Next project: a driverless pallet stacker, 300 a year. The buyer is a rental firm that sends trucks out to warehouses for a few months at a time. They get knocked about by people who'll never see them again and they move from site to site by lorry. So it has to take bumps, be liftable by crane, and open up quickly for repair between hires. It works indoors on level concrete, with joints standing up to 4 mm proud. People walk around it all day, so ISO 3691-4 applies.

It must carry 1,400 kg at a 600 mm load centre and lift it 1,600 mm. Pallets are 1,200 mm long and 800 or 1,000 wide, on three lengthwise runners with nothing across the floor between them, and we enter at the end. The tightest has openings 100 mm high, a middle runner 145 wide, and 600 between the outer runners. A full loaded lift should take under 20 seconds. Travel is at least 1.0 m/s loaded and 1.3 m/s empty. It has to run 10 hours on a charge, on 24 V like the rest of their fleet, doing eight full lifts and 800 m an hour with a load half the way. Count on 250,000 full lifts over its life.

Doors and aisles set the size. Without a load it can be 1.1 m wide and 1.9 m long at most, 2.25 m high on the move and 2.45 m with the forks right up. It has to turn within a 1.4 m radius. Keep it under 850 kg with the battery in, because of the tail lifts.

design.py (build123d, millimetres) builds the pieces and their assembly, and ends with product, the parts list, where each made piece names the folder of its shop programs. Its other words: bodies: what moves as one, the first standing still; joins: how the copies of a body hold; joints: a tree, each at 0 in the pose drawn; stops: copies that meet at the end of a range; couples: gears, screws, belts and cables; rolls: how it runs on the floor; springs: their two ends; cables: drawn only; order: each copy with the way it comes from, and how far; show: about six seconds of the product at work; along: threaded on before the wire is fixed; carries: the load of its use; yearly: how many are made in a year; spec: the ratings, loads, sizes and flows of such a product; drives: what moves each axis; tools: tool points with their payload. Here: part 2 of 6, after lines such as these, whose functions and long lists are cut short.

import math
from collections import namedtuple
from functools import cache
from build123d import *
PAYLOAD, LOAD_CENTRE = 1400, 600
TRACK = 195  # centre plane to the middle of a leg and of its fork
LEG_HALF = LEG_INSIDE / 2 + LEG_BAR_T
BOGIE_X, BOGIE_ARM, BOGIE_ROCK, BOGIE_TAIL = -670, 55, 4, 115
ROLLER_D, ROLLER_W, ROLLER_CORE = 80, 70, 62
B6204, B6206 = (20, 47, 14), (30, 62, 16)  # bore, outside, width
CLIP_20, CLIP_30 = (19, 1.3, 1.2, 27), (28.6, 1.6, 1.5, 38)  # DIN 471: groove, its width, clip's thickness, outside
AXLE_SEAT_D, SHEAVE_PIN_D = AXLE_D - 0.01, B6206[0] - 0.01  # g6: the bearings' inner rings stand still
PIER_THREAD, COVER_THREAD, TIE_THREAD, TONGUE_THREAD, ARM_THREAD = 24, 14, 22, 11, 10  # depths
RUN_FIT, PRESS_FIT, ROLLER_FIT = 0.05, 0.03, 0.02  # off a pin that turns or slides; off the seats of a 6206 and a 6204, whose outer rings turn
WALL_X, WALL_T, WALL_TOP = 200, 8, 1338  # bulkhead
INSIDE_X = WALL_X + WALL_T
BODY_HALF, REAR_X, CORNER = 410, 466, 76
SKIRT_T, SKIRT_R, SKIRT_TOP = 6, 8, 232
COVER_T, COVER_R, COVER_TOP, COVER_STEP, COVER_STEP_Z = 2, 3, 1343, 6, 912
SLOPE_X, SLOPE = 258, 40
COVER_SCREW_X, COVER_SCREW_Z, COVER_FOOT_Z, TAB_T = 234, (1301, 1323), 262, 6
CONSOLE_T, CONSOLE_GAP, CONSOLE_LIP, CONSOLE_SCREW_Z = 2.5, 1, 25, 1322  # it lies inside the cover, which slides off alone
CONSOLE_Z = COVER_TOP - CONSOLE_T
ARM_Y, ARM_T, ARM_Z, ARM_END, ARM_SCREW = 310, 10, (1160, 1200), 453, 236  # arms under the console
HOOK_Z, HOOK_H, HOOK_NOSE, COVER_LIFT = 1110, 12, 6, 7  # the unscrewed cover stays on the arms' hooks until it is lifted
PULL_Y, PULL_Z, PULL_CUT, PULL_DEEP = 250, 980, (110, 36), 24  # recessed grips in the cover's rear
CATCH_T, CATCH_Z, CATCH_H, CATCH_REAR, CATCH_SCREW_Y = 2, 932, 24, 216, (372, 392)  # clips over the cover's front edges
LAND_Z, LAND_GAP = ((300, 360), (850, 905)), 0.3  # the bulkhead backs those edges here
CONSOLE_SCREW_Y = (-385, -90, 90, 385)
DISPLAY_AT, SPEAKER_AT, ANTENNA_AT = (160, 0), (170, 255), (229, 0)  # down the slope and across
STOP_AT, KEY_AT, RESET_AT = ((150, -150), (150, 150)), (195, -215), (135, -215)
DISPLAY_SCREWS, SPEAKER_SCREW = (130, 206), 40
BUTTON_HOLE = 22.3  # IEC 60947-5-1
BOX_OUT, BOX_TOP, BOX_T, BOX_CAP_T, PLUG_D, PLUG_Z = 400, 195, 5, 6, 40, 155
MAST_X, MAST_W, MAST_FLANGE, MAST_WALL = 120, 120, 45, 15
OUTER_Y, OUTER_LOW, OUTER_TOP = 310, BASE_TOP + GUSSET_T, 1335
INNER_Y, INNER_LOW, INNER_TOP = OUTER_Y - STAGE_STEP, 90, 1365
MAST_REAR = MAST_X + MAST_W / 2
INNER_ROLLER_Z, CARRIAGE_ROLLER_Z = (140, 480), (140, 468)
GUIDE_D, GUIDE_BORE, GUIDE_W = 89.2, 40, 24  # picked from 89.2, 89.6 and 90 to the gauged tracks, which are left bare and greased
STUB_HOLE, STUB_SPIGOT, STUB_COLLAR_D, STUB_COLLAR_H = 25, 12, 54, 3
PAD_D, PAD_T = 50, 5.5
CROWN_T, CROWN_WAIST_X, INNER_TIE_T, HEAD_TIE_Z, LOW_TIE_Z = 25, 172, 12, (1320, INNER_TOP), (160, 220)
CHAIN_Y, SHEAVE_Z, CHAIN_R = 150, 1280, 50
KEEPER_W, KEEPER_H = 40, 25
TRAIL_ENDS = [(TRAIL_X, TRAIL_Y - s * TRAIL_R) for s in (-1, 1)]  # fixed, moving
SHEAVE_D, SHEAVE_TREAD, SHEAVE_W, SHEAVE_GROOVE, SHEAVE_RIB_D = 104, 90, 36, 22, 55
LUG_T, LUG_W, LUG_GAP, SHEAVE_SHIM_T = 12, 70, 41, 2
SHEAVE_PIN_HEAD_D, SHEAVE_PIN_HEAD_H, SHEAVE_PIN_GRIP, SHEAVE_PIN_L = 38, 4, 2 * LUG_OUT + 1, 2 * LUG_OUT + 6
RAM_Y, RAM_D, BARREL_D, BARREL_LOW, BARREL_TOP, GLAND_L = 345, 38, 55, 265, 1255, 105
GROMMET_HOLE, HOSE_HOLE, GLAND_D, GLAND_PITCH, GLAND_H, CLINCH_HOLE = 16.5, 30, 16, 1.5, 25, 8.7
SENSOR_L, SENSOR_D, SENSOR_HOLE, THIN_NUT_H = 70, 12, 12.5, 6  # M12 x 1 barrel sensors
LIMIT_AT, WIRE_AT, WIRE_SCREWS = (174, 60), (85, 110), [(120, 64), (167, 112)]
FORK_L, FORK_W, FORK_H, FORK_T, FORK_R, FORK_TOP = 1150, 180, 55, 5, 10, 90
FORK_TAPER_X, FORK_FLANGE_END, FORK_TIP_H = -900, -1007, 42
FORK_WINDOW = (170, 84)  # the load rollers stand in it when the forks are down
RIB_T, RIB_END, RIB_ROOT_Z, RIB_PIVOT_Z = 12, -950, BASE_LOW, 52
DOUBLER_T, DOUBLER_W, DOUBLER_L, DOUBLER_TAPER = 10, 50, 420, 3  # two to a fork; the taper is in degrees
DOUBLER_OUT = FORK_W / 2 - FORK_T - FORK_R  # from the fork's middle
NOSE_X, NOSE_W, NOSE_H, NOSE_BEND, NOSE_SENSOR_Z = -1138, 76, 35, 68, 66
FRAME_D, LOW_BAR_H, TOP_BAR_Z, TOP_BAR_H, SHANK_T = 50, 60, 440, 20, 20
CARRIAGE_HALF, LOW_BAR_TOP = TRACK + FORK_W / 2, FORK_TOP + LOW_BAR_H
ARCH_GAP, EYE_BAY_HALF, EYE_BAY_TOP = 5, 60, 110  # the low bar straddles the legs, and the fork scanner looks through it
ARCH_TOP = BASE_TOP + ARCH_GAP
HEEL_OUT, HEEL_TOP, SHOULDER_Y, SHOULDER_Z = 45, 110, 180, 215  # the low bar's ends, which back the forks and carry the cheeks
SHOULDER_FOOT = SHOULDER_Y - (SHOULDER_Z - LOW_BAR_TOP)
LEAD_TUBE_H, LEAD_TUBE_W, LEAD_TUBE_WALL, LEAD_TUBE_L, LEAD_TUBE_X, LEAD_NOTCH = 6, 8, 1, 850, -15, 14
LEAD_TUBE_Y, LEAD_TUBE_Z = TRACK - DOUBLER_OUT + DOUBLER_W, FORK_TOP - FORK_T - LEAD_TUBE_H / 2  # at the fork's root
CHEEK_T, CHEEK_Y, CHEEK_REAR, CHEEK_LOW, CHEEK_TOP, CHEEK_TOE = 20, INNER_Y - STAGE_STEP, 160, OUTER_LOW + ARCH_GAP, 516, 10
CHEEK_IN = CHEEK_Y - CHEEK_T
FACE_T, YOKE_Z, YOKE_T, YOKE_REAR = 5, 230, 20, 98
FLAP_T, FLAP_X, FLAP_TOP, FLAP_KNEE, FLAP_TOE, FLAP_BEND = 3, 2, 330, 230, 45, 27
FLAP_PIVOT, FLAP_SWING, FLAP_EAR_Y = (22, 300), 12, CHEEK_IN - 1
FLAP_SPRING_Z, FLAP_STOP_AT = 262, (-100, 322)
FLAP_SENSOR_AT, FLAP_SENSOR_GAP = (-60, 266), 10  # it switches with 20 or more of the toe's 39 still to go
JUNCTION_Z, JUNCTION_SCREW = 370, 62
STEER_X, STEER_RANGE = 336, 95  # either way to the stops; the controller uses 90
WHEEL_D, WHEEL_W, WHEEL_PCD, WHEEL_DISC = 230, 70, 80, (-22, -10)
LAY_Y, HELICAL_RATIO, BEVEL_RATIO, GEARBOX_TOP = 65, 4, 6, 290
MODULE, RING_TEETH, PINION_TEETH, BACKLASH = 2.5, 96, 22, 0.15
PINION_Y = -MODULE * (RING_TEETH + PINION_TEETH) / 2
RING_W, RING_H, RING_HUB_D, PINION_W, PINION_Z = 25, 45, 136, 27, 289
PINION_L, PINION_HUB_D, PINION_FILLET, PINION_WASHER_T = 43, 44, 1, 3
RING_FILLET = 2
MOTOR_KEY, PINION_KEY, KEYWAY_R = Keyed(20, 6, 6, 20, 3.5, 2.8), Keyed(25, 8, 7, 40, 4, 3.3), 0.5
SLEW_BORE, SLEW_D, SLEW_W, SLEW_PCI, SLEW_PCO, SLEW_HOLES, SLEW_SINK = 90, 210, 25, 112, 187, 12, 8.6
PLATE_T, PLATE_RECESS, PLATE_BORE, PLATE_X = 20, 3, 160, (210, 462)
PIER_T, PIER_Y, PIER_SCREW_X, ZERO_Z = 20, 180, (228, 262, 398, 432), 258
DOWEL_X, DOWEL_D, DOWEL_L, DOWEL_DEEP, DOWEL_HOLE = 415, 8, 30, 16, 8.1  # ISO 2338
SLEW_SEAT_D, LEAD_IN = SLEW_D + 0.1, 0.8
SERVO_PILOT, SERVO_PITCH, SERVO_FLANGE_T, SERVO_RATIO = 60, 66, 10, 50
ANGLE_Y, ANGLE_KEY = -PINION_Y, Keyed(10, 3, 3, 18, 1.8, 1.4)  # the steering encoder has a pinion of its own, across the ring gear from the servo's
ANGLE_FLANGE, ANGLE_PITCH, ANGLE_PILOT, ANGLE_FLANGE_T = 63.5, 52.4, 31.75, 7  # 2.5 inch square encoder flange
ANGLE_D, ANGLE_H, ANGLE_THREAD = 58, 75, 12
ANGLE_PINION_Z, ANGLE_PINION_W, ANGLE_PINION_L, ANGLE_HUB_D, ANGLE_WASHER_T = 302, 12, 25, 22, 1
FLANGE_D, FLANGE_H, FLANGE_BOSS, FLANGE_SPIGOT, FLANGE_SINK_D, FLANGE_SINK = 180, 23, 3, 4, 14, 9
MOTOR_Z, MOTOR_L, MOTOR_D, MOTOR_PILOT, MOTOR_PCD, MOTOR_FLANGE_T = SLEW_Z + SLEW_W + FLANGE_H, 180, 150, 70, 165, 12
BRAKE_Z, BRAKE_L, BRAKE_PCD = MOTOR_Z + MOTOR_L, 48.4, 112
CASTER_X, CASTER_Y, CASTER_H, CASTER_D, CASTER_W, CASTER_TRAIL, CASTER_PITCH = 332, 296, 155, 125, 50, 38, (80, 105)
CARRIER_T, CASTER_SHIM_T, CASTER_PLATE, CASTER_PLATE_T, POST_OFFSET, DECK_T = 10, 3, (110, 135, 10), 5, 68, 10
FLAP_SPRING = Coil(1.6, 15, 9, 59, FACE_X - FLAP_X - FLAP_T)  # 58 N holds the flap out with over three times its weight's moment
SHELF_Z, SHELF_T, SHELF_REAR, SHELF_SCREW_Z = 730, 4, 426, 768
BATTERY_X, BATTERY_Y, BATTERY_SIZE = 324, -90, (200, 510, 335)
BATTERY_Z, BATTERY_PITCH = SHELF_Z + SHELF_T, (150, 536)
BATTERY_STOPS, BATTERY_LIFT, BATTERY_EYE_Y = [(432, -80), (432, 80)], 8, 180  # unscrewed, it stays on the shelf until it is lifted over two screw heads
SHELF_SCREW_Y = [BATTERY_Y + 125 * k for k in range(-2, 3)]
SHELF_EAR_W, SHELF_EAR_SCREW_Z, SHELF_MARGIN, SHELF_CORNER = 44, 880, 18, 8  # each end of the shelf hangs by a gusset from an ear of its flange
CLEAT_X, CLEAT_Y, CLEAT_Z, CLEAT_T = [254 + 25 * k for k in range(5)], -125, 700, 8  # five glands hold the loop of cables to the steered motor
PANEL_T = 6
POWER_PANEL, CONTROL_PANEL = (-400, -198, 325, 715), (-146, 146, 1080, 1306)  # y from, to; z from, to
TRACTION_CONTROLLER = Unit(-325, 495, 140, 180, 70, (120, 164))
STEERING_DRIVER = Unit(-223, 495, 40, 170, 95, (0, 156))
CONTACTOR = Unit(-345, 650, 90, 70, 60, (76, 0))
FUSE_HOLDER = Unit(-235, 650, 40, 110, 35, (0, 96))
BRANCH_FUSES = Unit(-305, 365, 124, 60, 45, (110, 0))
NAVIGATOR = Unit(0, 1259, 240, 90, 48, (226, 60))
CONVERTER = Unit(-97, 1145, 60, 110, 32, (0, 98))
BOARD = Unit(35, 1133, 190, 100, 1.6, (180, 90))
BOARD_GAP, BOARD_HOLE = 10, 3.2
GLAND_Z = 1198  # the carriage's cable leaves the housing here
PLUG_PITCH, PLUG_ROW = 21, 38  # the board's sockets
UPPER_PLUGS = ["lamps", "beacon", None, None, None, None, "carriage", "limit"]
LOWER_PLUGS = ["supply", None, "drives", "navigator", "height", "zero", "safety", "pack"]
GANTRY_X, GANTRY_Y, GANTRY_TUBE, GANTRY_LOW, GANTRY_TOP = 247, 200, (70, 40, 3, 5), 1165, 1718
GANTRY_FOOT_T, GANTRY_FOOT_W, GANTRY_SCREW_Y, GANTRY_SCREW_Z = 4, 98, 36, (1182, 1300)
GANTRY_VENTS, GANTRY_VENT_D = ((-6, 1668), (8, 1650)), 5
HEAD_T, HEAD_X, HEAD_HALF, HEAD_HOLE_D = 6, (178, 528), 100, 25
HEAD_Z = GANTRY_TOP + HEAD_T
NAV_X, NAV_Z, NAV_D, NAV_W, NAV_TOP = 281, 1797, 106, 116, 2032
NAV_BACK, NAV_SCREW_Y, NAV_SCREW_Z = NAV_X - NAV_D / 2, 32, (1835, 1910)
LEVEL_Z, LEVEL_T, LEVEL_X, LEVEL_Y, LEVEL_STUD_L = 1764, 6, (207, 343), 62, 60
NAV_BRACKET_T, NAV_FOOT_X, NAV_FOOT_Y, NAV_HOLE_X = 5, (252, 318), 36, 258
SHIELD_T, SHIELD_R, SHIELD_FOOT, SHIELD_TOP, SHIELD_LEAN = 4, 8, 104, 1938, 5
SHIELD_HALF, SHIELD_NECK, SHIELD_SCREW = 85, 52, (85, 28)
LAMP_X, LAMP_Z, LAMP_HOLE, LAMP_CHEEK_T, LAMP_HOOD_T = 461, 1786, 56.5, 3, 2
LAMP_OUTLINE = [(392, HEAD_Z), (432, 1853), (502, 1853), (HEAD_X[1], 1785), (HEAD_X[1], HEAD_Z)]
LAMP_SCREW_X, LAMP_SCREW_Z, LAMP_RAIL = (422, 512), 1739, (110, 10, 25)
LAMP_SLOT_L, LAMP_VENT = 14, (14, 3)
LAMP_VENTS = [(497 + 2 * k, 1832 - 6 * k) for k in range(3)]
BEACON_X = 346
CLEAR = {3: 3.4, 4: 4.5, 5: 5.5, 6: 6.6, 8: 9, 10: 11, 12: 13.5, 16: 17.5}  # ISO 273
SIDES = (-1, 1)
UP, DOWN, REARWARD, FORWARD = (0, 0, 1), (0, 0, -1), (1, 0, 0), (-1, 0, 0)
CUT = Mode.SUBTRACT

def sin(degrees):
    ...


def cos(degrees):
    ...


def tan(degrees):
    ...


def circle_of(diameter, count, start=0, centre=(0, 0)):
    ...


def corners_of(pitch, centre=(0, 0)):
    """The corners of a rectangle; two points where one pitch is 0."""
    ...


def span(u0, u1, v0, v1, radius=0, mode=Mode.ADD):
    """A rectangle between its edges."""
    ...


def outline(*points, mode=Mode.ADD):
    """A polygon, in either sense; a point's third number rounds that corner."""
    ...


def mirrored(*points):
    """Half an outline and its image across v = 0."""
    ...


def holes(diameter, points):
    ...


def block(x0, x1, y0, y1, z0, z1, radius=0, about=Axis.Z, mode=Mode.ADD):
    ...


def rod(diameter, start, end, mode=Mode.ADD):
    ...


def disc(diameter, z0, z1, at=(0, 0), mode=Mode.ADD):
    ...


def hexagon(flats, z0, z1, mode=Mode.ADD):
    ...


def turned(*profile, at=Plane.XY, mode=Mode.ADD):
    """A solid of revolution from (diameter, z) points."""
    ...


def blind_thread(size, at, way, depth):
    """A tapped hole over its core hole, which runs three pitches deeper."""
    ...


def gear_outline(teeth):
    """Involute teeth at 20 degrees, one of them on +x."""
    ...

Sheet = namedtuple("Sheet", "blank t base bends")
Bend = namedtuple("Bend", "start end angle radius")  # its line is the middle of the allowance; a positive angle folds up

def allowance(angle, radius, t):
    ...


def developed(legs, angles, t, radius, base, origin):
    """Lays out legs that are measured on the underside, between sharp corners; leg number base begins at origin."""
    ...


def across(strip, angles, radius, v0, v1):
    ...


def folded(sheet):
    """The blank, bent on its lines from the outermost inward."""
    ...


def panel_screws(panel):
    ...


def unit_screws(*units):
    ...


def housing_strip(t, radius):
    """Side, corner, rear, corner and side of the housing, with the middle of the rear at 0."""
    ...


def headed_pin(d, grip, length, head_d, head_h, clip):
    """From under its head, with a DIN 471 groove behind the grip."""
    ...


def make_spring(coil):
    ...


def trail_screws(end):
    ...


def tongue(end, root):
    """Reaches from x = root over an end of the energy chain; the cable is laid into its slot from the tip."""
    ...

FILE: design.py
def make_crown_plate():
    """Top of the inner mast; the rams push its ears, and its waist passes the scanner's head."""
    front, rear = MAST_X - MAST_W / 2 - 4, MAST_REAR + 12
    with BuildPart() as crown:
        with BuildSketch():
            outline(*mirrored((front, OUTER_Y - 8, 10), (MAST_X - 32, RAM_Y + 30, 20), (MAST_X + 32, RAM_Y + 30, 20), (rear, OUTER_Y - 8, 10), (rear, HEAD_HALF + 50, 20),
                (CROWN_WAIST_X, HEAD_HALF + 20, 20)))
        extrude(amount=CROWN_T)
        for s in SIDES:
            disc(CLEAR[12], 0, CROWN_T, (MAST_X, s * RAM_Y), CUT)
    return crown.part


def make_inner_tie(heights):
    """Between the flanges of the inner channels, and back from the rollers' tracks."""
    with BuildPart() as tie:
        with BuildSketch():
            span(MAST_FLANGE - INNER_Y, INNER_Y - MAST_FLANGE, *heights)
        extrude(amount=INNER_TIE_T)
    return tie.part


def make_head_tie():
    return make_inner_tie(HEAD_TIE_Z)


def make_low_tie():
    return make_inner_tie(LOW_TIE_Z)


def make_sheave_lug():
    with BuildPart() as lug:
        with BuildSketch():
            span(-LUG_W / 2, LUG_W / 2, 0, INNER_TOP - SHEAVE_Z)
            Circle(LUG_W / 2)
            holes(B6206[0] + 0.5, [(0, 0)])
        extrude(amount=LUG_T)
        rod(6, (0, 0, LUG_T / 2), (-LUG_W / 2, 0, LUG_T / 2), CUT)  # set screw
    return lug.part


def make_chain_keeper():
    """Keeps a slack chain on its sheave"""
    with BuildPart() as keeper:
        Box(LUG_W, KEEPER_W, KEEPER_H)
    return keeper.part


def make_sheave():
    """For leaf chain LH0844, on two 6206"""
    w, g, seat, rib = SHEAVE_W / 2, SHEAVE_GROOVE / 2, B6206[1] - PRESS_FIT, SHEAVE_W / 2 - B6206[2]
    half = [(SHEAVE_TREAD, g), (SHEAVE_D, g), (SHEAVE_D, w - 1), (SHEAVE_D - 2, w), (seat + 1, w), (seat, w - 0.5), (seat, rib), (SHEAVE_RIB_D, rib)]
    with BuildPart() as sheave:
        turned(*mirrored(*half))
    return sheave.part


def make_sheave_pin():
    with BuildPart() as pin:
        headed_pin(SHEAVE_PIN_D, SHEAVE_PIN_GRIP, SHEAVE_PIN_L, SHEAVE_PIN_HEAD_D, SHEAVE_PIN_HEAD_H, CLIP_30)
    return pin.part


STUB_L, STUB_SPIGOT_D, STUB_THREAD = STUB_COLLAR_H + GUIDE_W - 0.2, STUB_HOLE - 0.5, 14


def make_stub_axle():
    """Carries a guide roller"""
    with BuildPart() as stub:
        turned((0, -STUB_SPIGOT), (STUB_SPIGOT_D - 2, -STUB_SPIGOT), (STUB_SPIGOT_D, 1 - STUB_SPIGOT), (STUB_SPIGOT_D, 0), (STUB_COLLAR_D, 0), (STUB_COLLAR_D, STUB_COLLAR_H),
               (GUIDE_BORE, STUB_COLLAR_H), (GUIDE_BORE, STUB_L - 1), (GUIDE_BORE - 2, STUB_L), (0, STUB_L))
        blind_thread(6, (0, 0, STUB_L), DOWN, STUB_THREAD)
    return stub.part


PAD_SINK_D, PAD_SINK = 13.44, 0.6  # ISO 10642 M6, below the rubbing face


def make_thrust_pad():
    """Holds a guide roller on its stub and takes the side thrust on the channel's web"""
    mouth = PAD_SINK_D + 2 * PAD_SINK
    with BuildPart() as pad:
        turned((CLEAR[6], 0), (PAD_D, 0), (PAD_D, PAD_T - 1), (PAD_D - 2, PAD_T), (mouth, PAD_T), (CLEAR[6], PAD_T - (mouth - CLEAR[6]) / 2))
    return pad.part


# ---- Carriage and forks


def flat_fork():
    """u across the fork, v along it; the underside of the blank is the fork's top."""
    strip = developed([FORK_H, FORK_W, FORK_H], [90, 90], FORK_T, FORK_R, 1, -FORK_W / 2)
    edge, top, tip = strip.ends[2], FORK_W / 2 - FORK_R - FORK_T - 1, NOSE_W / 2
    half = [(edge, 0), (edge, FORK_TAPER_X), (edge - FORK_H + FORK_TIP_H, FORK_FLANGE_END), (top, FORK_FLANGE_END), (top, (top - tip) * tan(NOSE_BEND) - FORK_L, 60), (tip, -FORK_L, 20)]
    with BuildSketch() as blank:
        outline(*half, *[(-p[0], *p[1:]) for p in reversed(half)])
        with Locations((0, BOGIE_X)):
            RectangleRounded(FORK_WINDOW[1], FORK_WINDOW[0], 15, mode=CUT)
    return Sheet(blank.sketch, FORK_T, (0, -LOAD_CENTRE / 2), across(strip, [90, 90], FORK_R, FORK_FLANGE_END, 0))


def make_fork():
    with BuildPart() as fork:
        add(folded(flat_fork()))
    return fork.part


def make_fork_rib():
    """Stiffens a fork's flange from inside; it deepens to the root, and steps over the bogie pivot's nipples"""
    low, high = FORK_TOP - FORK_H, FORK_TOP - FORK_T - FORK_R
    with BuildPart() as rib:
        with BuildSketch():
            outline((0, RIB_ROOT_Z), (0, high), (RIB_END + 60, high), (RIB_END, RIB_PIVOT_Z + 10), (RIB_END, RIB_PIVOT_Z), (BOGIE_X + 25, RIB_PIVOT_Z), (BOGIE_X + 85, low),
                (-DOUBLER_L, low), (-80, RIB_ROOT_Z))
        extrude(amount=RIB_T)
    return rib.part


def make_fork_doubler():
    """Lies under a fork's top and on a rib, welded all round; it is butt-welded to the low bar, and takes its share of the root's tension there"""
    inner = DOUBLER_OUT - DOUBLER_W
    with BuildPart() as doubler:
        with BuildSketch():
            outline((0, inner), (0, DOUBLER_OUT), (-DOUBLER_L, DOUBLER_OUT, 10), (-DOUBLER_L, inner + DOUBLER_L * tan(DOUBLER_TAPER), 10))
        extrude(amount=DOUBLER_T)
    return doubler.part


def flat_fork_nose():
    """Holds the tip's sensor; its wings run out to the fork's full width, and lead a pallet's block past the flanges' ends"""
    wing, angles = (FORK_FLANGE_END - NOSE_X - FORK_T * cos(NOSE_BEND)) / sin(NOSE_BEND), [NOSE_BEND] * 2
    strip = developed([wing, NOSE_W, wing], angles, FORK_T, FORK_T, 1, -NOSE_W / 2)
    top = FORK_TOP - FORK_T
    with BuildSketch() as blank:
        span(strip.begins[0], strip.ends[2], top - NOSE_H, top)
        holes(SENSOR_HOLE, [(0, NOSE_SENSOR_Z)])
    return Sheet(blank.sketch, FORK_T, (15, NOSE_SENSOR_Z), across(strip, angles, FORK_T, top - NOSE_H, top))


def make_fork_nose():
    with BuildPart() as nose:
        add(folded(flat_fork_nose()))
    return nose.part


def make_lead_tube():
    """Keeps a tip sensor's lead under the fork's top, along the inner doubler and past the rollers' window; it is open along one side, so that the lead is pressed in with its plug on"""
    half, wall = LEAD_TUBE_H / 2, LEAD_TUBE_WALL
    with BuildPart() as tube:
        with BuildSketch():
            span(-half, half, 0, LEAD_TUBE_W)
            span(wall - half, half - wall, wall, LEAD_TUBE_W, mode=CUT)
        extrude(amount=LEAD_TUBE_L)
    return tube.part


def make_low_bar():
    """Seen from the rear; each fork, its ribs and its doublers are butt-welded to its front over their whole depth."""
    arch, heel = LEG_HALF + ARCH_GAP, CARRIAGE_HALF + HEEL_OUT
    half = [(heel, RIB_ROOT_Z), (heel, HEEL_TOP), (CARRIAGE_HALF, SHOULDER_Z - 30), (CARRIAGE_HALF, SHOULDER_Z), (SHOULDER_Y, SHOULDER_Z), (SHOULDER_FOOT, LOW_BAR_TOP, 20)]
    with BuildPart() as bar:
        with BuildSketch():
            outline(*half, *[(-p[0], *p[1:]) for p in reversed(half)])
            span(-EYE_BAY_HALF, EYE_BAY_HALF, 0, EYE_BAY_TOP, 10, CUT)
            for s in SIDES:
                span(s * TRACK - arch, s * TRACK + arch, 0, ARCH_TOP, 6, CUT)
                span(s * LEAD_TUBE_Y, s * (LEAD_TUBE_Y + LEAD_NOTCH), 0, FORK_TOP - FORK_T, 4, CUT)  # for the tip sensor's lead
        extrude(amount=FRAME_D)
    return bar.part


def make_top_bar():
    with BuildPart() as bar:
        block(-FRAME_D / 2, FRAME_D / 2, -CARRIAGE_HALF, CARRIAGE_HALF, -TOP_BAR_H / 2, TOP_BAR_H / 2)
    return bar.part


def make_shank():
    with BuildPart() as shank:
        block(-FRAME_D / 2, FRAME_D / 2, -SHANK_T / 2, SHANK_T / 2, 0, TOP_BAR_Z - SHOULDER_Z)
    return shank.part


def make_carriage_cheek():
    """Sits on a shoulder of the low bar and runs down its whole back; its underside steps up over the mast's gusset."""
    toe = FRAME_D + CHEEK_TOE
    with BuildPart() as cheek:
        with BuildSketch():
            outline((0, SHOULDER_Z), (FRAME_D, SHOULDER_Z), (FRAME_D, ARCH_TOP), (toe, ARCH_TOP), (toe + CHEEK_LOW - ARCH_TOP, CHEEK_LOW, 15), (CHEEK_REAR, CHEEK_LOW, 30),
                (CHEEK_REAR, CHEEK_TOP, 30), (42, CHEEK_TOP, 10), (0, CHEEK_TOP - 37, 10))
            span(0, FRAME_D, TOP_BAR_Z - 0.3, TOP_BAR_Z + TOP_BAR_H + 0.3, mode=CUT)
            holes(STUB_HOLE, [(MAST_X, z) for z in CARRIAGE_ROLLER_Z])
        extrude(amount=CHEEK_T)
        disc(6, 0, CHEEK_T, FLAP_PIVOT, CUT)
    return cheek.part


def make_face_plate():
    with BuildPart() as face:
        with BuildSketch():
            span(-CHEEK_IN, CHEEK_IN, LOW_BAR_TOP, TOP_BAR_Z)
            for s in SIDES:  # clear of the low bar's shoulders, and a way to the chain anchors
                span(s * (SHOULDER_FOOT - 10), s * CARRIAGE_HALF, FORK_TOP, YOKE_Z, 10, CUT)
            holes(SENSOR_HOLE, [FLAP_SENSOR_AT])
            holes(6, [FLAP_STOP_AT])
            holes(CLEAR[6], [(0, FLAP_SPRING_Z)])
            holes(5, [(s * JUNCTION_SCREW, JUNCTION_Z) for s in SIDES])
        extrude(amount=FACE_T)
    return face.part


def make_yoke():
    """The chains carry the carriage by this bar"""
    with BuildPart() as yoke:
        with BuildSketch():
            span(FRAME_D, YOKE_REAR, -CHEEK_IN, CHEEK_IN)
            tongue(TRAIL_ENDS[1], YOKE_REAR)
        extrude(amount=YOKE_T)
        for s in SIDES:
            disc(CLEAR[16], 0, YOKE_T, (MAST_X - CHAIN_R, s * CHAIN_Y), CUT)
        disc(6, 0, YOKE_T, WIRE_AT, CUT)
        for at in trail_screws(TRAIL_ENDS[1]):
            blind_thread(4, (*at, 0), UP, TONGUE_THREAD)
    return yoke.part


def flat_flap():
    """The pallet pushes it back until its toe lies flat on the low bar."""
    t, (pivot_x, pivot_z), ear = FLAP_T, FLAP_PIVOT, FLAP_PIVOT[0] - FLAP_X + 11
    wide = developed([ear, 2 * FLAP_EAR_Y, ear], [90, 90], t, t, 1, -FLAP_EAR_Y)
    knee_x = pivot_x - (pivot_x - FLAP_X) * cos(FLAP_SWING) + (pivot_z - FLAP_KNEE) * sin(FLAP_SWING)  # pushed back
    angles = [FLAP_BEND - FLAP_SWING, -FLAP_BEND]
    high = developed([FLAP_TOE, (knee_x + t) / sin(angles[0]), FLAP_TOP - FLAP_KNEE], angles, t, t, 2, FLAP_KNEE)
    half, toe = FLAP_EAR_Y - 2 * t - 2, SHOULDER_FOOT - 5
    edge = [(toe, high.begins[0], 6), (toe, high.lines[0] + t), (half, high.lines[1] - t), (half, FLAP_TOP, 6)]  # it narrows between the low bar's shoulders
    with BuildSketch() as blank:
        outline(*edge, *[(-p[0], *p[1:]) for p in reversed(edge)])
        span(wide.begins[0], wide.ends[2], pivot_z - 13, pivot_z + 13, 6)
        holes(8.3, [(s * (wide.begins[2] + pivot_x - FLAP_X), pivot_z) for s in SIDES])
        holes(CLEAR[6], [(0, FLAP_SPRING_Z)])
    knees = [Bend((-reach, line), (reach, line), angle, t) for reach, line, angle in zip((toe, half), high.lines, angles)]
    return Sheet(blank.sketch, t, (50, pivot_z), knees + across(wide, [90, 90], t, pivot_z - 13, pivot_z + 13))


def make_flap():
    with BuildPart() as flap:
        add(folded(flat_flap()))
    return flap.part


def make_flap_spring():
    return make_spring(FLAP_SPRING)


# ---- Drive and steering

PLATE_SCREWS = [(x - STEER_X, s * PIER_Y) for s in SIDES for x in PIER_SCREW_X]
PLATE_DOWELS = [(DOWEL_X - STEER_X, s * PIER_Y) for s in SIDES]
SERVO_SCREWS = corners_of((SERVO_PITCH, SERVO_PITCH), (0, PINION_Y))
ANGLE_SCREWS = corners_of((ANGLE_PITCH, ANGLE_PITCH), (0, ANGLE_Y))
SLEW_OUTER_SCREWS, SLEW_INNER_SCREWS = circle_of(SLEW_PCO, SLEW_HOLES, 15), circle_of(SLEW_PCI, SLEW_HOLES, 15)
MOTOR_SCREWS, BRAKE_SCREWS = circle_of(MOTOR_PCD, 4, 45), circle_of(BRAKE_PCD, 3, 90)


def make_drive_plate():
    half = PIER_Y + PIER_T / 2 + 4
    with BuildPart() as plate:
        with BuildSketch():
            span(PLATE_X[0] - STEER_X, PLATE_X[1] - STEER_X, -half, half, 8)
            holes(PLATE_BORE, [(0, 0)])
            holes(SERVO_PILOT, [(0, PINION_Y)])
            holes(ANGLE_PILOT, [(0, ANGLE_Y)])
            holes(CLEAR[10], PLATE_SCREWS)
            holes(DOWEL_HOLE, PLATE_DOWELS)
            holes(8, SLEW_OUTER_SCREWS)
            holes(6, SERVO_SCREWS)
        extrude(amount=PLATE_T)
        disc(SLEW_SEAT_D, PLATE_T - PLATE_RECESS, PLATE_T, mode=CUT)  # seat of the slewing bearing
        chamfer([e for e in plate.edges().filter_by(GeomType.CIRCLE).group_by(Axis.Z)[-1] if e.radius > ANGLE_PILOT / 2 - 1], LEAD_IN)
        for at in ANGLE_SCREWS:
            blind_thread(5, (*at, PLATE_T), DOWN, ANGLE_THREAD)
    return plate.part


def make_ring_gear():
    with BuildPart() as gear:
        extrude(gear_outline(RING_TEETH), RING_W, dir=UP)
        turned((0, RING_W), (RING_HUB_D, RING_W), (RING_HUB_D, RING_H - 1), (RING_HUB_D - 2, RING_H), (0, RING_H))
        fillet([e for e in gear.edges().filter_by(GeomType.CIRCLE).group_by(Axis.Z)[1] if abs(e.radius - RING_HUB_D / 2) < 0.1], RING_FILLET)
        turned((0, 0), (SLEW_BORE + 2, 0), (SLEW_BORE, 1), (SLEW_BORE, RING_H - 1), (SLEW_BORE + 2, RING_H), (0, RING_H), mode=CUT)
        for at in SLEW_INNER_SCREWS:
            disc(CLEAR[8], 0, RING_H, at, CUT)
    return gear.part


def hub_keyway(key, z0, z1, radius=0):
    block(0, key.d / 2 + key.hub, -key.w / 2, key.w / 2, z0, z1, radius, mode=CUT)


def keyed_pinion(key, width, length, hub_d):
    d = key.d
    with BuildPart() as pinion:
        extrude(gear_outline(PINION_TEETH), width, dir=UP)
        turned((0, width), (hub_d, width), (hub_d, length - 1), (hub_d - 2, length), (0, length))
        fillet([e for e in pinion.edges().filter_by(GeomType.CIRCLE).group_by(Axis.Z)[1] if abs(e.radius - hub_d / 2) < 0.1], PINION_FILLET)
        turned((0, 0), (d + 1, 0), (d, 0.5), (d, length - 0.5), (d + 1, length), (0, length), mode=CUT)
        hub_keyway(key, 0, length, KEYWAY_R)
    return pinion.part


def make_pinion():
    """Its hub lengthens the key: 84 MPa on the flank at the peak torque."""
    return keyed_pinion(PINION_KEY, PINION_W, PINION_L, PINION_HUB_D)


def make_encoder_pinion():
    """Reads the ring gear itself, so that a fault in the servo's drive shows."""
    return keyed_pinion(ANGLE_KEY, ANGLE_PINION_W, ANGLE_PINION_L, ANGLE_HUB_D)


FLANGE_SPIGOT_D = SLEW_BORE - 0.03


def make_motor_flange():
    """Centres the traction motor on the slewing bearing's inner ring."""
    with BuildPart() as flange:
        turned((MOTOR_PILOT, -FLANGE_SPIGOT), (FLANGE_SPIGOT_D - 2, -FLANGE_SPIGOT), (FLANGE_SPIGOT_D, 1 - FLANGE_SPIGOT), (FLANGE_SPIGOT_D, 0), (RING_HUB_D, 0),
            (RING_HUB_D, FLANGE_BOSS), (FLANGE_D, FLANGE_BOSS),
               (FLANGE_D, FLANGE_H - 1), (FLANGE_D - 2, FLANGE_H), (MOTOR_PILOT + 2, FLANGE_H), (MOTOR_PILOT, FLANGE_H - 1))
        for at in SLEW_INNER_SCREWS:
            disc(CLEAR[8], 0, FLANGE_H, at, CUT)
            disc(FLANGE_SINK_D, FLANGE_H - FLANGE_SINK, FLANGE_H, at, CUT)
        for at in MOTOR_SCREWS:
            disc(8, FLANGE_BOSS, FLANGE_H, at, CUT)
    return flange.part


# ---- Carriers of the electrics

BATTERY_SCREWS = corners_of(BATTERY_PITCH, (BATTERY_X, BATTERY_Y))
SHELF_SCREWS = [(y, SHELF_SCREW_Z) for y in SHELF_SCREW_Y] + [(BATTERY_Y + s * BATTERY_PITCH[1] / 2, SHELF_EAR_SCREW_Z) for s in SIDES]
SHELF_HALF, SHELF_TOP = BATTERY_PITCH[1] / 2 + 14, SHELF_EAR_SCREW_Z + SHELF_MARGIN


def flat_battery_shelf():
    strip = developed([SHELF_TOP - SHELF_Z, SHELF_REAR - INSIDE_X], [90], SHELF_T, SHELF_T, 1, INSIDE_X)
    y0, y1 = BATTERY_Y - SHELF_HALF, BATTERY_Y + SHELF_HALF
    top, r = strip.begins[0], SHELF_CORNER
    flange = top + SHELF_EAR_SCREW_Z - SHELF_SCREW_Z
    with BuildSketch() as blank:
        outline((SHELF_REAR, y0, r), (SHELF_REAR, y1, r), (top, y1, r), (top, y1 - SHELF_EAR_W, r), (flange, y1 - SHELF_EAR_W, r),
                (flange, y0 + SHELF_EAR_W, r), (top, y0 + SHELF_EAR_W, r), (top, y0, r))
        (x, near), (_, far) = BATTERY_STOPS
        span(BATTERY_X, x + 14, near - 16, far + 16, 8)
        holes(CLEAR[8], [(top + SHELF_TOP - z, y) for y, z in SHELF_SCREWS])
    return Sheet(blank.sketch, SHELF_T, (BATTERY_X, BATTERY_Y), across(strip, [90], SHELF_T, y0, y1))


def make_battery_shelf():
    with BuildPart() as shelf:
        add(folded(flat_battery_shelf()))
        for at in BATTERY_SCREWS + BATTERY_STOPS:
            disc(CLINCH_HOLE, 0, SHELF_T, at, CUT)
    return shelf.part


def make_shelf_gusset():
    """Laps the edges of the shelf and of its ear, and is welded from outside, clear of the battery's feet; its window lets a key to their screws"""
    top, rear, rim, r = SHELF_TOP - SHELF_CORNER, SHELF_REAR - SHELF_CORNER, 20, SHELF_CORNER
    with BuildPart() as gusset:
        with BuildSketch():
            outline((INSIDE_X, SHELF_Z, 2 * SHELF_T), (rear, SHELF_Z), (rear, SHELF_Z + rim, r), (INSIDE_X + rim, top, r), (INSIDE_X, top))
            outline((INSIDE_X + rim, SHELF_Z + rim, r), (rear - 2 * rim, SHELF_Z + rim, r), (INSIDE_X + rim, top - 1.5 * rim, r), mode=CUT)
        extrude(amount=SHELF_T)
    return gusset.part


def make_cable_cleat():
    with BuildPart() as cleat:
        with BuildSketch():
            front, rear, low = CLEAT_X[0] - GLAND_D, CLEAT_X[-1] + GLAND_D, CLEAT_Z - GLAND_D
            outline((front, SHELF_Z), (front, low, 8), (rear, low, 8), (rear, SHELF_Z))
            holes(GLAND_D, [(x, CLEAT_Z) for x in CLEAT_X])
        extrude(amount=CLEAT_T)
    return cleat.part


POWER_UNITS, CONTROL_UNITS = (TRACTION_CONTROLLER, STEERING_DRIVER, CONTACTOR, FUSE_HOLDER, BRANCH_FUSES), (NAVIGATOR, CONVERTER)
BOARD_HOLES = corners_of(BOARD.pitch) + corners_of((0, BOARD.pitch[1]))
BOARD_SCREWS = [(BOARD.y + u, BOARD.z + v) for u, v in BOARD_HOLES]

def make_power_panel():
    with BuildPart() as panel:
        with BuildSketch():
            span(*POWER_PANEL, 5)
            holes(CLEAR[6], panel_screws(POWER_PANEL))
            holes(5, unit_screws(*POWER_UNITS))
        extrude(amount=PANEL_T)
    return panel.part


def make_control_panel():
    with BuildPart() as panel:
        with BuildSketch():
            span(*CONTROL_PANEL, 5)
            holes(CLEAR[6], panel_screws(CONTROL_PANEL))
            holes(26, [(0, GLAND_Z), (LIMIT_AT[1], GLAND_Z)])
            holes(5, unit_screws(*CONTROL_UNITS))
            holes(3, BOARD_SCREWS)
        extrude(amount=PANEL_T)
    return panel.part


PLUG_AT = {name: (PLUG_PITCH * (k - (len(names) - 1) / 2), row * PLUG_ROW) for row, names in ((1, UPPER_PLUGS), (-1, LOWER_PLUGS)) for k, name in enumerate(names) if name}


def make_interface_board():
    """Valve and lamp outputs, switch inputs, CAN and the control rail's fuses."""
    with BuildPart() as board:
        with BuildSketch():
            Rectangle(BOARD.w, BOARD.h)
            holes(BOARD_HOLE, BOARD_HOLES)
        extrude(amount=BOARD.depth)
    return board.part


# ---- Cover and console


def slope_z(x):
    return COVER_TOP - (x - SLOPE_X) * tan(SLOPE)


def flat_cover():
    """u round the housing from the middle of the rear, v the height."""
    strip = housing_strip(COVER_T, COVER_R)
    zone, front = allowance(45, COVER_R, COVER_T) / 2, strip.ends[4]
    rear_z, crease_z = slope_z(REAR_X), slope_z(REAR_X - CORNER + 1.5)
    half = [(front, SKIRT_TOP), (front, COVER_STEP_Z), (front - COVER_STEP, COVER_STEP_Z), (front - COVER_STEP, COVER_TOP), (front - SLOPE_X + WALL_X, COVER_TOP),
            (strip.lines[3] + zone + 2, crease_z), (strip.lines[3] - zone - 0.2, crease_z), (strip.lines[2] + zone + 0.2, rear_z)]
    with BuildSketch() as blank:
        outline(*half, *[(-u, v) for u, v in reversed(half)])
        for s in SIDES:
            holes(CLEAR[6], [(s * (front - COVER_SCREW_X + WALL_X), z) for z in COVER_SCREW_Z] + [(s * PIER_Y, COVER_FOOT_Z)])
            span(s * ARM_Y - ARM_T / 2 - 1, s * ARM_Y + ARM_T / 2 + 1, HOOK_Z - COVER_LIFT - 1, HOOK_Z + HOOK_H + 1, mode=CUT)  # for the hook
            with Locations((s * PULL_Y, PULL_Z)):
                RectangleRounded(*PULL_CUT, 4, mode=CUT)
        with Locations((0, 420), (0, 1060)):  # cooling air in and out
            with GridLocations(130, 16, 3, 6):
                SlotOverall(110, 6, mode=CUT)
    return Sheet(blank.sketch, COVER_T, (0, 700), across(strip, [45] * 4, COVER_R, SKIRT_TOP, COVER_TOP))


def make_cover():
    with BuildPart() as cover:
        add(folded(flat_cover()))
    return cover.part


def flat_cover_clip():
    """Screwed to the bulkhead's front, it reaches round the cover's edge; u is the product's y."""
    t, root = CATCH_T, CATCH_SCREW_Y[0] - 10
    strip = developed([BODY_HALF + LAND_GAP + t - root, CATCH_REAR - WALL_X + t], [90], t, t, 0, root)
    with BuildSketch() as blank:
        span(root, strip.ends[1], -CATCH_H / 2, CATCH_H / 2, 4)
        holes(CLEAR[6], [(y, 0) for y in CATCH_SCREW_Y])
    return Sheet(blank.sketch, t, (sum(CATCH_SCREW_Y) / 2, 0), across(strip, [90], t, -CATCH_H / 2, CATCH_H / 2))


def make_cover_clip():
    with BuildPart() as clip:
        add(folded(flat_cover_clip()))
    return clip.part


CONSOLE_HALF, CONSOLE_RUN = BODY_HALF - COVER_T - CONSOLE_GAP, (REAR_X - COVER_T - CONSOLE_GAP - CONSOLE_T - SLOPE_X) / cos(SLOPE)
SLOPE_PLANE = Plane((SLOPE_X, 0, CONSOLE_Z), x_dir=(cos(SLOPE), 0, -sin(SLOPE)), z_dir=(sin(SLOPE), 0, cos(SLOPE)))  # the slope's underside
DISPLAY_CUT = (118, 188)


def flat_console():
    angles, lip = [-90, -SLOPE, SLOPE - 90], CONSOLE_HALF - CORNER + 1
    strip = developed([CONSOLE_Z - CONSOLE_SCREW_Z + 12, SLOPE_X - WALL_X, CONSOLE_RUN, CONSOLE_LIP], angles, CONSOLE_T, CONSOLE_T, 1, WALL_X)
    root, cut = strip.lines[2] - allowance(angles[2], CONSOLE_T, CONSOLE_T) / 2 - 1, CORNER - 4
    on_slope = lambda at: (strip.begins[2] + at[0], at[1])
    notch = strip.begins[2] + (GANTRY_X + GANTRY_TUBE[0] / 2 + 2 - SLOPE_X) / cos(SLOPE)
    with BuildSketch() as blank:
        outline(*mirrored((strip.begins[0], CONSOLE_HALF, 3), (root - cut / cos(SLOPE), CONSOLE_HALF, 5), (root, CONSOLE_HALF - cut), (root, lip), (strip.ends[3], lip, 3)))
        for s in SIDES:
            span(strip.begins[0], notch, s * (GANTRY_Y - GANTRY_TUBE[1] / 2 - 2), s * (GANTRY_Y + GANTRY_TUBE[1] / 2 + 2), mode=CUT)
        holes(CLEAR[6], [(strip.begins[0] + 12, y) for y in CONSOLE_SCREW_Y])
        holes(BUTTON_HOLE, [on_slope(at) for at in (*STOP_AT, KEY_AT, RESET_AT)])
        holes(SENSOR_HOLE, [ANTENNA_AT])
        holes(CLEAR[5], [on_slope((ARM_SCREW, s * ARM_Y)) for s in SIDES])
        holes(CLEAR[4], corners_of((0, 2 * SPEAKER_SCREW), on_slope(SPEAKER_AT)) + corners_of(DISPLAY_SCREWS, on_slope(DISPLAY_AT)))
        holes(6, [on_slope(SPEAKER_AT)] + circle_of(22, 6, 0, on_slope(SPEAKER_AT)) + circle_of(44, 12, 0, on_slope(SPEAKER_AT)))
        with Locations(on_slope(DISPLAY_AT)):
            RectangleRounded(*DISPLAY_CUT, 2, mode=CUT)
    return Sheet(blank.sketch, CONSOLE_T, (ANTENNA_AT[0], 50), across(strip, angles, CONSOLE_T, -CONSOLE_HALF, CONSOLE_HALF))


def make_console():
    with BuildPart() as console:
        add(folded(flat_console()))
    return console.part


# ---- Gantry and head

GANTRY_AXIS_Z = GANTRY_TOP - GANTRY_TUBE[1] / 2
GANTRY_POST_L = GANTRY_AXIS_Z - GANTRY_LOW


def gantry_section():
    w, h, wall, r = GANTRY_TUBE
    with BuildSketch() as section:
        RectangleRounded(w, h, r)
        RectangleRounded(w - 2 * wall, h - 2 * wall, r - wall, mode=CUT)
    return section.sketch


def make_gantry_post():
    with BuildPart() as post:
        extrude(gantry_section(), GANTRY_POST_L + GANTRY_TUBE[1])
        split(bisect_by=Plane((0, 0, GANTRY_POST_L), z_dir=(0, 1, -1)))
        for x, z in GANTRY_VENTS:
            rod(GANTRY_VENT_D, (x, 0, z - GANTRY_LOW), (x, GANTRY_TUBE[1], z - GANTRY_LOW), CUT)
    return post.part


def make_gantry_beam():
    with BuildPart() as beam:
        extrude(gantry_section(), GANTRY_Y + GANTRY_TUBE[1], both=True)
        for s in SIDES:
            split(bisect_by=Plane((0, 0, s * GANTRY_Y), z_dir=(0, 1, -s)))
        rod(HEAD_HOLE_D, (0, 0, 0), (0, GANTRY_TUBE[1], 0), CUT)  # the head's leads go in here
    return beam.part


def make_gantry_foot():
    with BuildPart() as foot:
        with BuildSketch():
            span(-GANTRY_FOOT_W / 2, GANTRY_FOOT_W / 2, GANTRY_LOW, GANTRY_SCREW_Z[1] + 17, 6)
            holes(CLEAR[8], [(s * GANTRY_SCREW_Y, z) for s in SIDES for z in GANTRY_SCREW_Z])
        extrude(amount=GANTRY_FOOT_T)
    return foot.part


LEVEL_STUDS = [(x, s * LEVEL_Y) for x in LEVEL_X for s in SIDES]
SHIELD_SCREWS = corners_of((2 * SHIELD_SCREW[0], 2 * SHIELD_SCREW[1]), (NAV_X, 0))
NAV_FOOT_SCREWS = [(x, s * NAV_FOOT_Y) for x in NAV_FOOT_X for s in SIDES]


def make_head_plate():
    with BuildPart() as plate:
        with BuildSketch():
            span(*HEAD_X, -HEAD_HALF, HEAD_HALF, 3)
            holes(HEAD_HOLE_D, [(GANTRY_X, 0)])
            holes(SENSOR_HOLE, [(BEACON_X, 0)])
            holes(6, LEVEL_STUDS + SHIELD_SCREWS)
        extrude(amount=HEAD_T)
    return plate.part


def make_levelling_plate():
    with BuildPart() as plate:
        with BuildSketch():
            span(LEVEL_X[0] - 11, LEVEL_X[1] + 11, -LEVEL_Y - 11, LEVEL_Y + 11, 6)
            holes(CLEAR[6], LEVEL_STUDS)
            holes(HEAD_HOLE_D, [(NAV_HOLE_X, 0)])
            holes(6, NAV_FOOT_SCREWS)
        extrude(amount=LEVEL_T)
    return plate.part


def flat_scanner_bracket():
    t, foot, front = NAV_BRACKET_T, LEVEL_Z + LEVEL_T, NAV_BACK - NAV_BRACKET_T
    height = NAV_SCREW_Z[1] + 24 - foot
    strip = developed([height, LEVEL_X[1] + 11 - front], [90], t, t, 1, front)
    with BuildSketch() as blank:
        span(strip.begins[0], strip.ends[1], -50, 50, 6)
        holes(CLEAR[6], NAV_FOOT_SCREWS + [(strip.ends[0] - z + foot, s * NAV_SCREW_Y) for z in NAV_SCREW_Z for s in SIDES])
        holes(HEAD_HOLE_D, [(NAV_HOLE_X, 0)])
    return Sheet(blank.sketch, t, (NAV_FOOT_X[1], 0), across(strip, [90], t, -50, 50))


def make_scanner_bracket():
    with BuildPart() as bracket:
        add(folded(flat_scanner_bracket()))
    return bracket.part


def flat_scanner_shield():
    """Leaning, slotted guard before and behind the navigation scanner; u from the scanner's axis."""
    t, slant, angles = SHIELD_T, (SHIELD_TOP - HEAD_Z) / cos(SHIELD_LEAN), [90 + SHIELD_LEAN, 90 - SHIELD_LEAN]
    strip = developed([27, slant, 26], angles, t, SHIELD_R, 0, SHIELD_FOOT - 27)
    shoulder = strip.lines[0] + allowance(angles[0], SHIELD_R, t) / 2 + 2
    with BuildSketch() as blank:
        outline(*mirrored((strip.begins[0], SHIELD_NECK, 5), (shoulder, SHIELD_NECK), (shoulder, SHIELD_HALF, 5), (strip.ends[2], SHIELD_HALF, 8)))
        with Locations((strip.begins[1] + slant / 2 + 10, 0)):
            SlotOverall(64, 44, mode=CUT)
        span(shoulder + 6, shoulder + 24, -18, 18, 6, CUT)  # for the lamps' leads
    return Sheet(blank.sketch, t, (SHIELD_SCREW[0], 0), across(strip, angles, SHIELD_R, -SHIELD_HALF, SHIELD_HALF))


def make_scanner_shield():
    with BuildPart() as shield:
        add(folded(flat_scanner_shield()))
        for s in SIDES:
            disc(CLEAR[6], 0, SHIELD_T, (SHIELD_SCREW[0], s * SHIELD_SCREW[1]), CUT)
    return shield.part


LAMP_HALF = HEAD_HALF - LAMP_CHEEK_T


def flat_lamp_hood():
    """Follows the lamp cheeks' outline; the top stays flat."""
    edges = [Vector(b) - Vector(a) for a, b in zip(LAMP_OUTLINE, LAMP_OUTLINE[1:])]
    angles = [a.get_angle(b) for a, b in zip(edges, edges[1:])]
    strip = developed([e.length for e in edges], angles, LAMP_HOOD_T, LAMP_HOOD_T, 1, LAMP_OUTLINE[1][0])
    with BuildSketch() as blank:
        span(strip.begins[0] + 2, strip.ends[3] - 1, -LAMP_HALF, LAMP_HALF)
        span(strip.begins[0] - 10, strip.begins[0] + 42, -18, 18, 6, CUT)  # for the lamps' leads
    return Sheet(blank.sketch, LAMP_HOOD_T, (LAMP_X, 0), across(strip, angles, LAMP_HOOD_T, -LAMP_HALF, LAMP_HALF))


def make_lamp_hood():
    with BuildPart() as hood:
        add(folded(flat_lamp_hood()))
    return hood.part


def make_lamp_cheek():
    with BuildPart() as cheek:
        with BuildSketch():
            outline(LAMP_OUTLINE[0], *[(*p, 2 * LAMP_HOOD_T) for p in LAMP_OUTLINE[1:4]], LAMP_OUTLINE[4])
            holes(LAMP_HOLE, [(LAMP_X, LAMP_Z)])
            with Locations(*[(x, LAMP_SCREW_Z + (LAMP_SLOT_L - CLEAR[6]) / 2) for x in LAMP_SCREW_X]):  # the housing is aimed in these slots
                SlotOverall(LAMP_SLOT_L, CLEAR[6], rotation=90, mode=CUT)
            with Locations(*LAMP_VENTS):
                SlotOverall(*LAMP_VENT, mode=CUT)
        extrude(amount=LAMP_CHEEK_T)
    return cheek.part


def make_lamp_rail():
    length, t, h = LAMP_RAIL
    pitch, z = LAMP_SCREW_X[1] - LAMP_SCREW_X[0], LAMP_SCREW_Z - HEAD_Z - h / 2
    with BuildPart() as rail:
        Box(length, t, h)
        for s in SIDES:
            rod(6, (s * pitch / 2, -t / 2, z), (s * pitch / 2, t / 2, z), CUT)
    return rail.part


# ---- Standard parts

CAP_HEAD = {3: (5.5, 2.5), 4: (7, 3), 5: (8.5, 4), 6: (10, 5), 8: (13, 6), 10: (16, 8), 12: (18, 10)}  # ISO 4762: head, key
BUTTON_HEAD = {4: (7.6, 2.5), 5: (9.5, 3), 6: (10.5, 4), 8: (14, 5)}  # ISO 7380
HEX_HEAD = {6: (10, 4), 10: (16, 6.4), 12: (18, 7.5)}  # ISO 4017: flats, height


@cache
def make_cap_screw(d, length):
    head, key = CAP_HEAD[d]
    with BuildPart() as screw:
        turned((0, -length), (d - 1, -length), (d, 0.5 - length), (d, 0), (head, 0), (head, 0.9 * d), (head - 0.2 * d, d), (0, d))
        hexagon(key, 0.45 * d, d, CUT)
    return screw.part


@cache
def make_button_screw(d, length):
    head, key = BUTTON_HEAD[d]
    with BuildPart() as screw:
        turned((0, -length), (d - 1, -length), (d, 0.5 - length), (d, 0), (head, 0), (head, 0.08 * d), (0.9 * head, 0.22 * d), (0.7 * head, 0.42 * d),
            (0.48 * head, 0.55 * d), (0, 0.55 * d))
        hexagon(key, 0.2 * d, d, CUT)
    return screw.part


@cache
def make_hex_bolt(d, length):
    with BuildPart() as bolt:
        turned((0, -length), (d - 1.2, -length), (d, 0.6 - length), (d, 0), (0, 0))
        hexagon(HEX_HEAD[d][0], 0, HEX_HEAD[d][1])
    return bolt.part


def make_pad_screw():
    with BuildPart() as screw:
        turned((0, -16), (5, -16), (6, -15.5), (6, 3 - PAD_SINK_D / 2), (PAD_SINK_D, 0), (0, 0))
        hexagon(4, -2.5, 0, CUT)
    return screw.part


def make_shoulder_screw():
    with BuildPart() as screw:
        turned((0, -14.5), (6, -14.5), (6, -5), (7.97, -5), (7.97, 0), (13, 0), (13, 5.5), (0, 5.5))
        hexagon(4, 2.5, 5.5, CUT)
    return screw.part


def make_nut(d, flats, height):
    with BuildPart() as nut:
        hexagon(flats, 0, height)
        disc(d, 0, height, mode=CUT)
    return nut.part


def make_lock_nut(d, flats, height, collar):
    """With a nylon insert."""
    with BuildPart() as nut:
        add(make_nut(d, flats, height))
        turned((d, height), (0.94 * flats, height), (0.8 * flats, height + collar), (d, height + collar))
    return nut.part


def make_clinch_nut():
    with BuildPart() as nut:
        turned((6, -0.9), (CLINCH_HOLE, -0.9), (CLINCH_HOLE, 0), (11, 0), (11, 4), (6, 4))
    return nut.part


def make_gland():
    with BuildPart() as gland:
        turned((0, -8), (GLAND_D, -8), (GLAND_D, 0), (15.2, 0), (15.2, 5.5), (21.2, 5.5), (21.2, 19), (15.2, GLAND_H), (0, GLAND_H))
        hexagon(19, 0, 3.5)
        disc(10, -8, GLAND_H, mode=CUT)
    return gland.part


def make_flange_nut():
    with BuildPart() as nut:
        turned((0, 0), (26, 0), (26, 1.8), (18, 3.6), (0, 3.6))
        hexagon(18, 0, 12)
        disc(12, 0, 12, mode=CUT)
    return nut.part


def make_ring(bore, outside, height):
    """A washer, shim, bush or round nut."""
    with BuildPart() as ring:
        disc(outside, 0, height)
        disc(bore, 0, height, mode=CUT)
    return ring.part


def make_circlip(clip):
    groove, _, t, outside = clip
    with BuildPart() as ring:
        with BuildSketch():
            with Locations((0, -0.6)):
                Circle(outside / 2 - 2)
            span(-5.5, 5.5, 0, outside / 2 + 0.5, 2)
            Circle(groove / 2, mode=CUT)
            span(-1, 1, 0, outside, mode=CUT)
            holes(2, [(s * 3.2, outside / 2 - 1.7) for s in SIDES])
        extrude(amount=t)
    return ring.part


def make_pin(d, length):
    """Hangs from z = 0."""
    with BuildPart() as pin:
        disc(d, -length, 0)
    return pin.part


def make_dowel():
    d = DOWEL_D
    with BuildPart() as dowel:
        turned((0, 0), (d - 0.8, 0), (d, 1.6), (d, DOWEL_L - 1.6), (d - 0.8, DOWEL_L), (0, DOWEL_L))
    return dowel.part


def make_set_screw(d, length):
    with BuildPart() as screw:
        turned((0, -length), (0.7 * d, -length), (d, 0.15 * d - length), (d, 0), (0, 0))
        hexagon(d / 2, -0.6 * d, 0, CUT)
    return screw.part


def make_key(size):
    with BuildPart() as key:
        with BuildSketch(Plane.YZ):
            SlotOverall(size.length, size.w, rotation=90)
        extrude(amount=size.h)
        chamfer(key.edges().group_by(Axis.X)[-1], 0.25)
    return key.part


def key_seat(key, z):
    return Pos(key.d / 2 - key.shaft, 0, z)


def keyway(key, z):
    add(key_seat(key, z) * make_key(key), mode=CUT)


def make_grease_nipple():
    with BuildPart() as nipple:
        turned((0, -5), (6, -5), (6, 3), (4.5, 6), (6.5, 8), (6.5, 9.5), (4, 11.5), (0, 11.5))
        hexagon(7, 0, 3)
    return nipple.part


def make_flush_nipple():
    """Low, to pass inside the fork's flange"""
    with BuildPart() as nipple:
        disc(6, -5, 0)
        hexagon(7, 0, 3)
        turned((0, 1), (5, 3), (0, 3), mode=CUT)
    return nipple.part


def race(bearing):
    """Diameters of the inner ring's shoulder and of its track."""
    shoulder = bearing[0] + 0.32 * (bearing[1] - bearing[0])
    return shoulder, shoulder - 3


def make_inner_ring(bearing):
    (bore, _, w), (shoulder, track) = bearing, race(bearing)
    with BuildPart() as ring:
        turned((bore, 0), (shoulder, 0), (shoulder, 0.3 * w), (track, w / 2), (shoulder, 0.7 * w), (shoulder, w), (bore, w))
    return ring.part


def make_outer_ring(bearing):
    """With its rolling elements and seals."""
    (_, outside, w), (shoulder, track) = bearing, race(bearing)
    lip = shoulder + 0.1
    with BuildPart() as ring:
        turned((lip, 0.3), (outside - 8, 0.3), (outside - 8, 0), (outside - 1, 0), (outside, 0.5), (outside, w - 0.5), (outside - 1, w), (outside - 8, w),
            (outside - 8, w - 0.3), (lip, w - 0.3),
               (lip, 0.7 * w), (track + 0.1, w / 2), (lip, 0.3 * w))
    return ring.part


def make_plug():
    with BuildPart() as plug:
        turned((0, 0), (PLUG_D - 3, 0), (PLUG_D - 3, -12), (PLUG_D - 1, -12), (PLUG_D + 0.8, -BOX_T), (PLUG_D - 0.2, -BOX_T), (PLUG_D - 0.2, 0), (PLUG_D + 5, 0),
            (PLUG_D + 3, 1.6), (0, 1.6))
    return plug.part


def make_cover_pull():
    """Snaps into the cover; z = 0 on the cover's outside"""
    w, h = PULL_CUT[0] / 2 - 0.1, PULL_CUT[1] / 2 - 0.1
    with BuildPart() as pull:
        block(-w - 4, w + 4, -h - 4, h + 4, 0, 2, 6)
        block(-w, w, -h, h, -PULL_DEEP, 0, 4)
        for x, s in ((x, s) for x in (-w / 2, w / 2) for s in SIDES):  # barbs
            with BuildSketch(Plane.YZ.offset(x)):
                outline((s * h, -COVER_T), (s * (h + 0.8), -COVER_T), (s * h, -COVER_T - 6))
            extrude(amount=6, both=True)
        block(2 - w, w - 2, 2 - h, h - 2, 2 - PULL_DEEP, 2, 2, mode=CUT)
    return pull.part


def make_grommet(wall, collar, hole=GROMMET_HOLE, bore=10.5):
    with BuildPart() as grommet:
        turned((bore, -3), (hole - 0.5, -3), (hole + 2.5, 0), (hole, 0), (hole, wall), (hole + 5.5, wall), (hole + 5.5, wall + collar), (bore, wall + collar))
    return grommet.part


def make_snap_bush():
    """Lines the hole through the head plate and the gantry's beam"""
    grip, bore = HEAD_T + GANTRY_TUBE[2], HEAD_HOLE_D - 4
    with BuildPart() as bush:
        turned((bore, -grip - 3), (HEAD_HOLE_D - 1, -grip - 3), (HEAD_HOLE_D + 0.8, -grip), (HEAD_HOLE_D - 0.2, -grip), (HEAD_HOLE_D - 0.2, 0), (HEAD_HOLE_D + 4, 0),
            (HEAD_HOLE_D + 4, 1.6), (bore, 1.6))
    return bush.part


# ---- Wheels and casters, bought


def make_roller_core():
    w, seat, depth = ROLLER_W / 2, B6204[1] - ROLLER_FIT, B6204[2]
    with BuildPart() as core:
        turned(*mirrored((ROLLER_CORE, w), (seat, w), (seat, w - depth), (seat - 6, w - depth)))
    return core.part


def make_tyre(diameter, core, width):
    with BuildPart() as tyre:
        turned(*mirrored((diameter, width / 2 - 3), (diameter - 6, width / 2), (core, width / 2)))
    return tyre.part


WHEEL_RIM_D, WHEEL_STUDS = 186, circle_of(WHEEL_PCD, 5, 90)


def make_wheel_centre():
    """z runs along the product's y"""
    w, (outer, inner) = WHEEL_W / 2, WHEEL_DISC
    with BuildPart() as centre:
        turned((50, outer), (150, outer), (168, -w), (WHEEL_RIM_D, -w), (WHEEL_RIM_D, w), (172, w), (164, inner), (50, inner))
        for at in WHEEL_STUDS:
            disc(13, outer, inner, at, CUT)
    return centre.part


def make_caster_plate():
    with BuildPart() as plate:
        with BuildSketch():
            RectangleRounded(*CASTER_PLATE)
            holes(CLEAR[10], corners_of(CASTER_PITCH))
        extrude(amount=-CASTER_PLATE_T)
        turned((0, -CASTER_PLATE_T), (80, -CASTER_PLATE_T), (88, -10), (16, -10), (16, -22.2), (26, -22.2), (18, -26), (0, -26))  # upper race and king pin
    return plate.part


CASTER_AXLE = (-CASTER_TRAIL, 0, CASTER_D / 2 - CASTER_H)


def make_caster_fork():
    (x, _, z), inside = CASTER_AXLE, CASTER_W / 2 + 3
    outside = inside + 6
    with BuildPart() as fork:
        with BuildSketch(Plane.XZ):
            outline((42, -16), (-42, -16), (x - 18, z - 13, 14), (x + 13, z - 18, 14), (42, -30))
        extrude(amount=outside, both=True)
        block(-80, 80, -inside, inside, z - 30, -22, 4, Axis.X, CUT)
        turned((0, -16), (92, -16), (88, -10.1), (0, -10.1))  # lower race
        disc(16.2, -22, 0, mode=CUT)
        rod(15, (x, -outside, z), (x, outside, z))
        for s in SIDES:
            rod(20, (x, s * outside, z), (x, s * (outside + 7), z))
    return fork.part


def make_caster_wheel():
    w = CASTER_W / 2
    with BuildPart() as wheel:
        turned(*mirrored((CASTER_D, w - 4), (CASTER_D - 8, w), (95, w), (85, 10), (46, 10), (42, w + 2.8), (15.2, w + 2.8)))
    return wheel.part


# ---- Drive unit, bought; most of its parts are drawn at their height above the floor

AXLE_Z = WHEEL_D / 2
ON_AXLE = Plane((0, 0, AXLE_Z), x_dir=REARWARD, z_dir=(0, 1, 0))
GEAR_ROOM, LAY_BEARING_Z, CROWN_Y = (244, 266), (180, 228), LAY_Y + 10.5
MOTOR_KEY_Z, BRAKE_KEY_Z, PINION_KEY_Z = 342, BRAKE_Z + 11, PINION_Z + PINION_L / 2 + 0.5
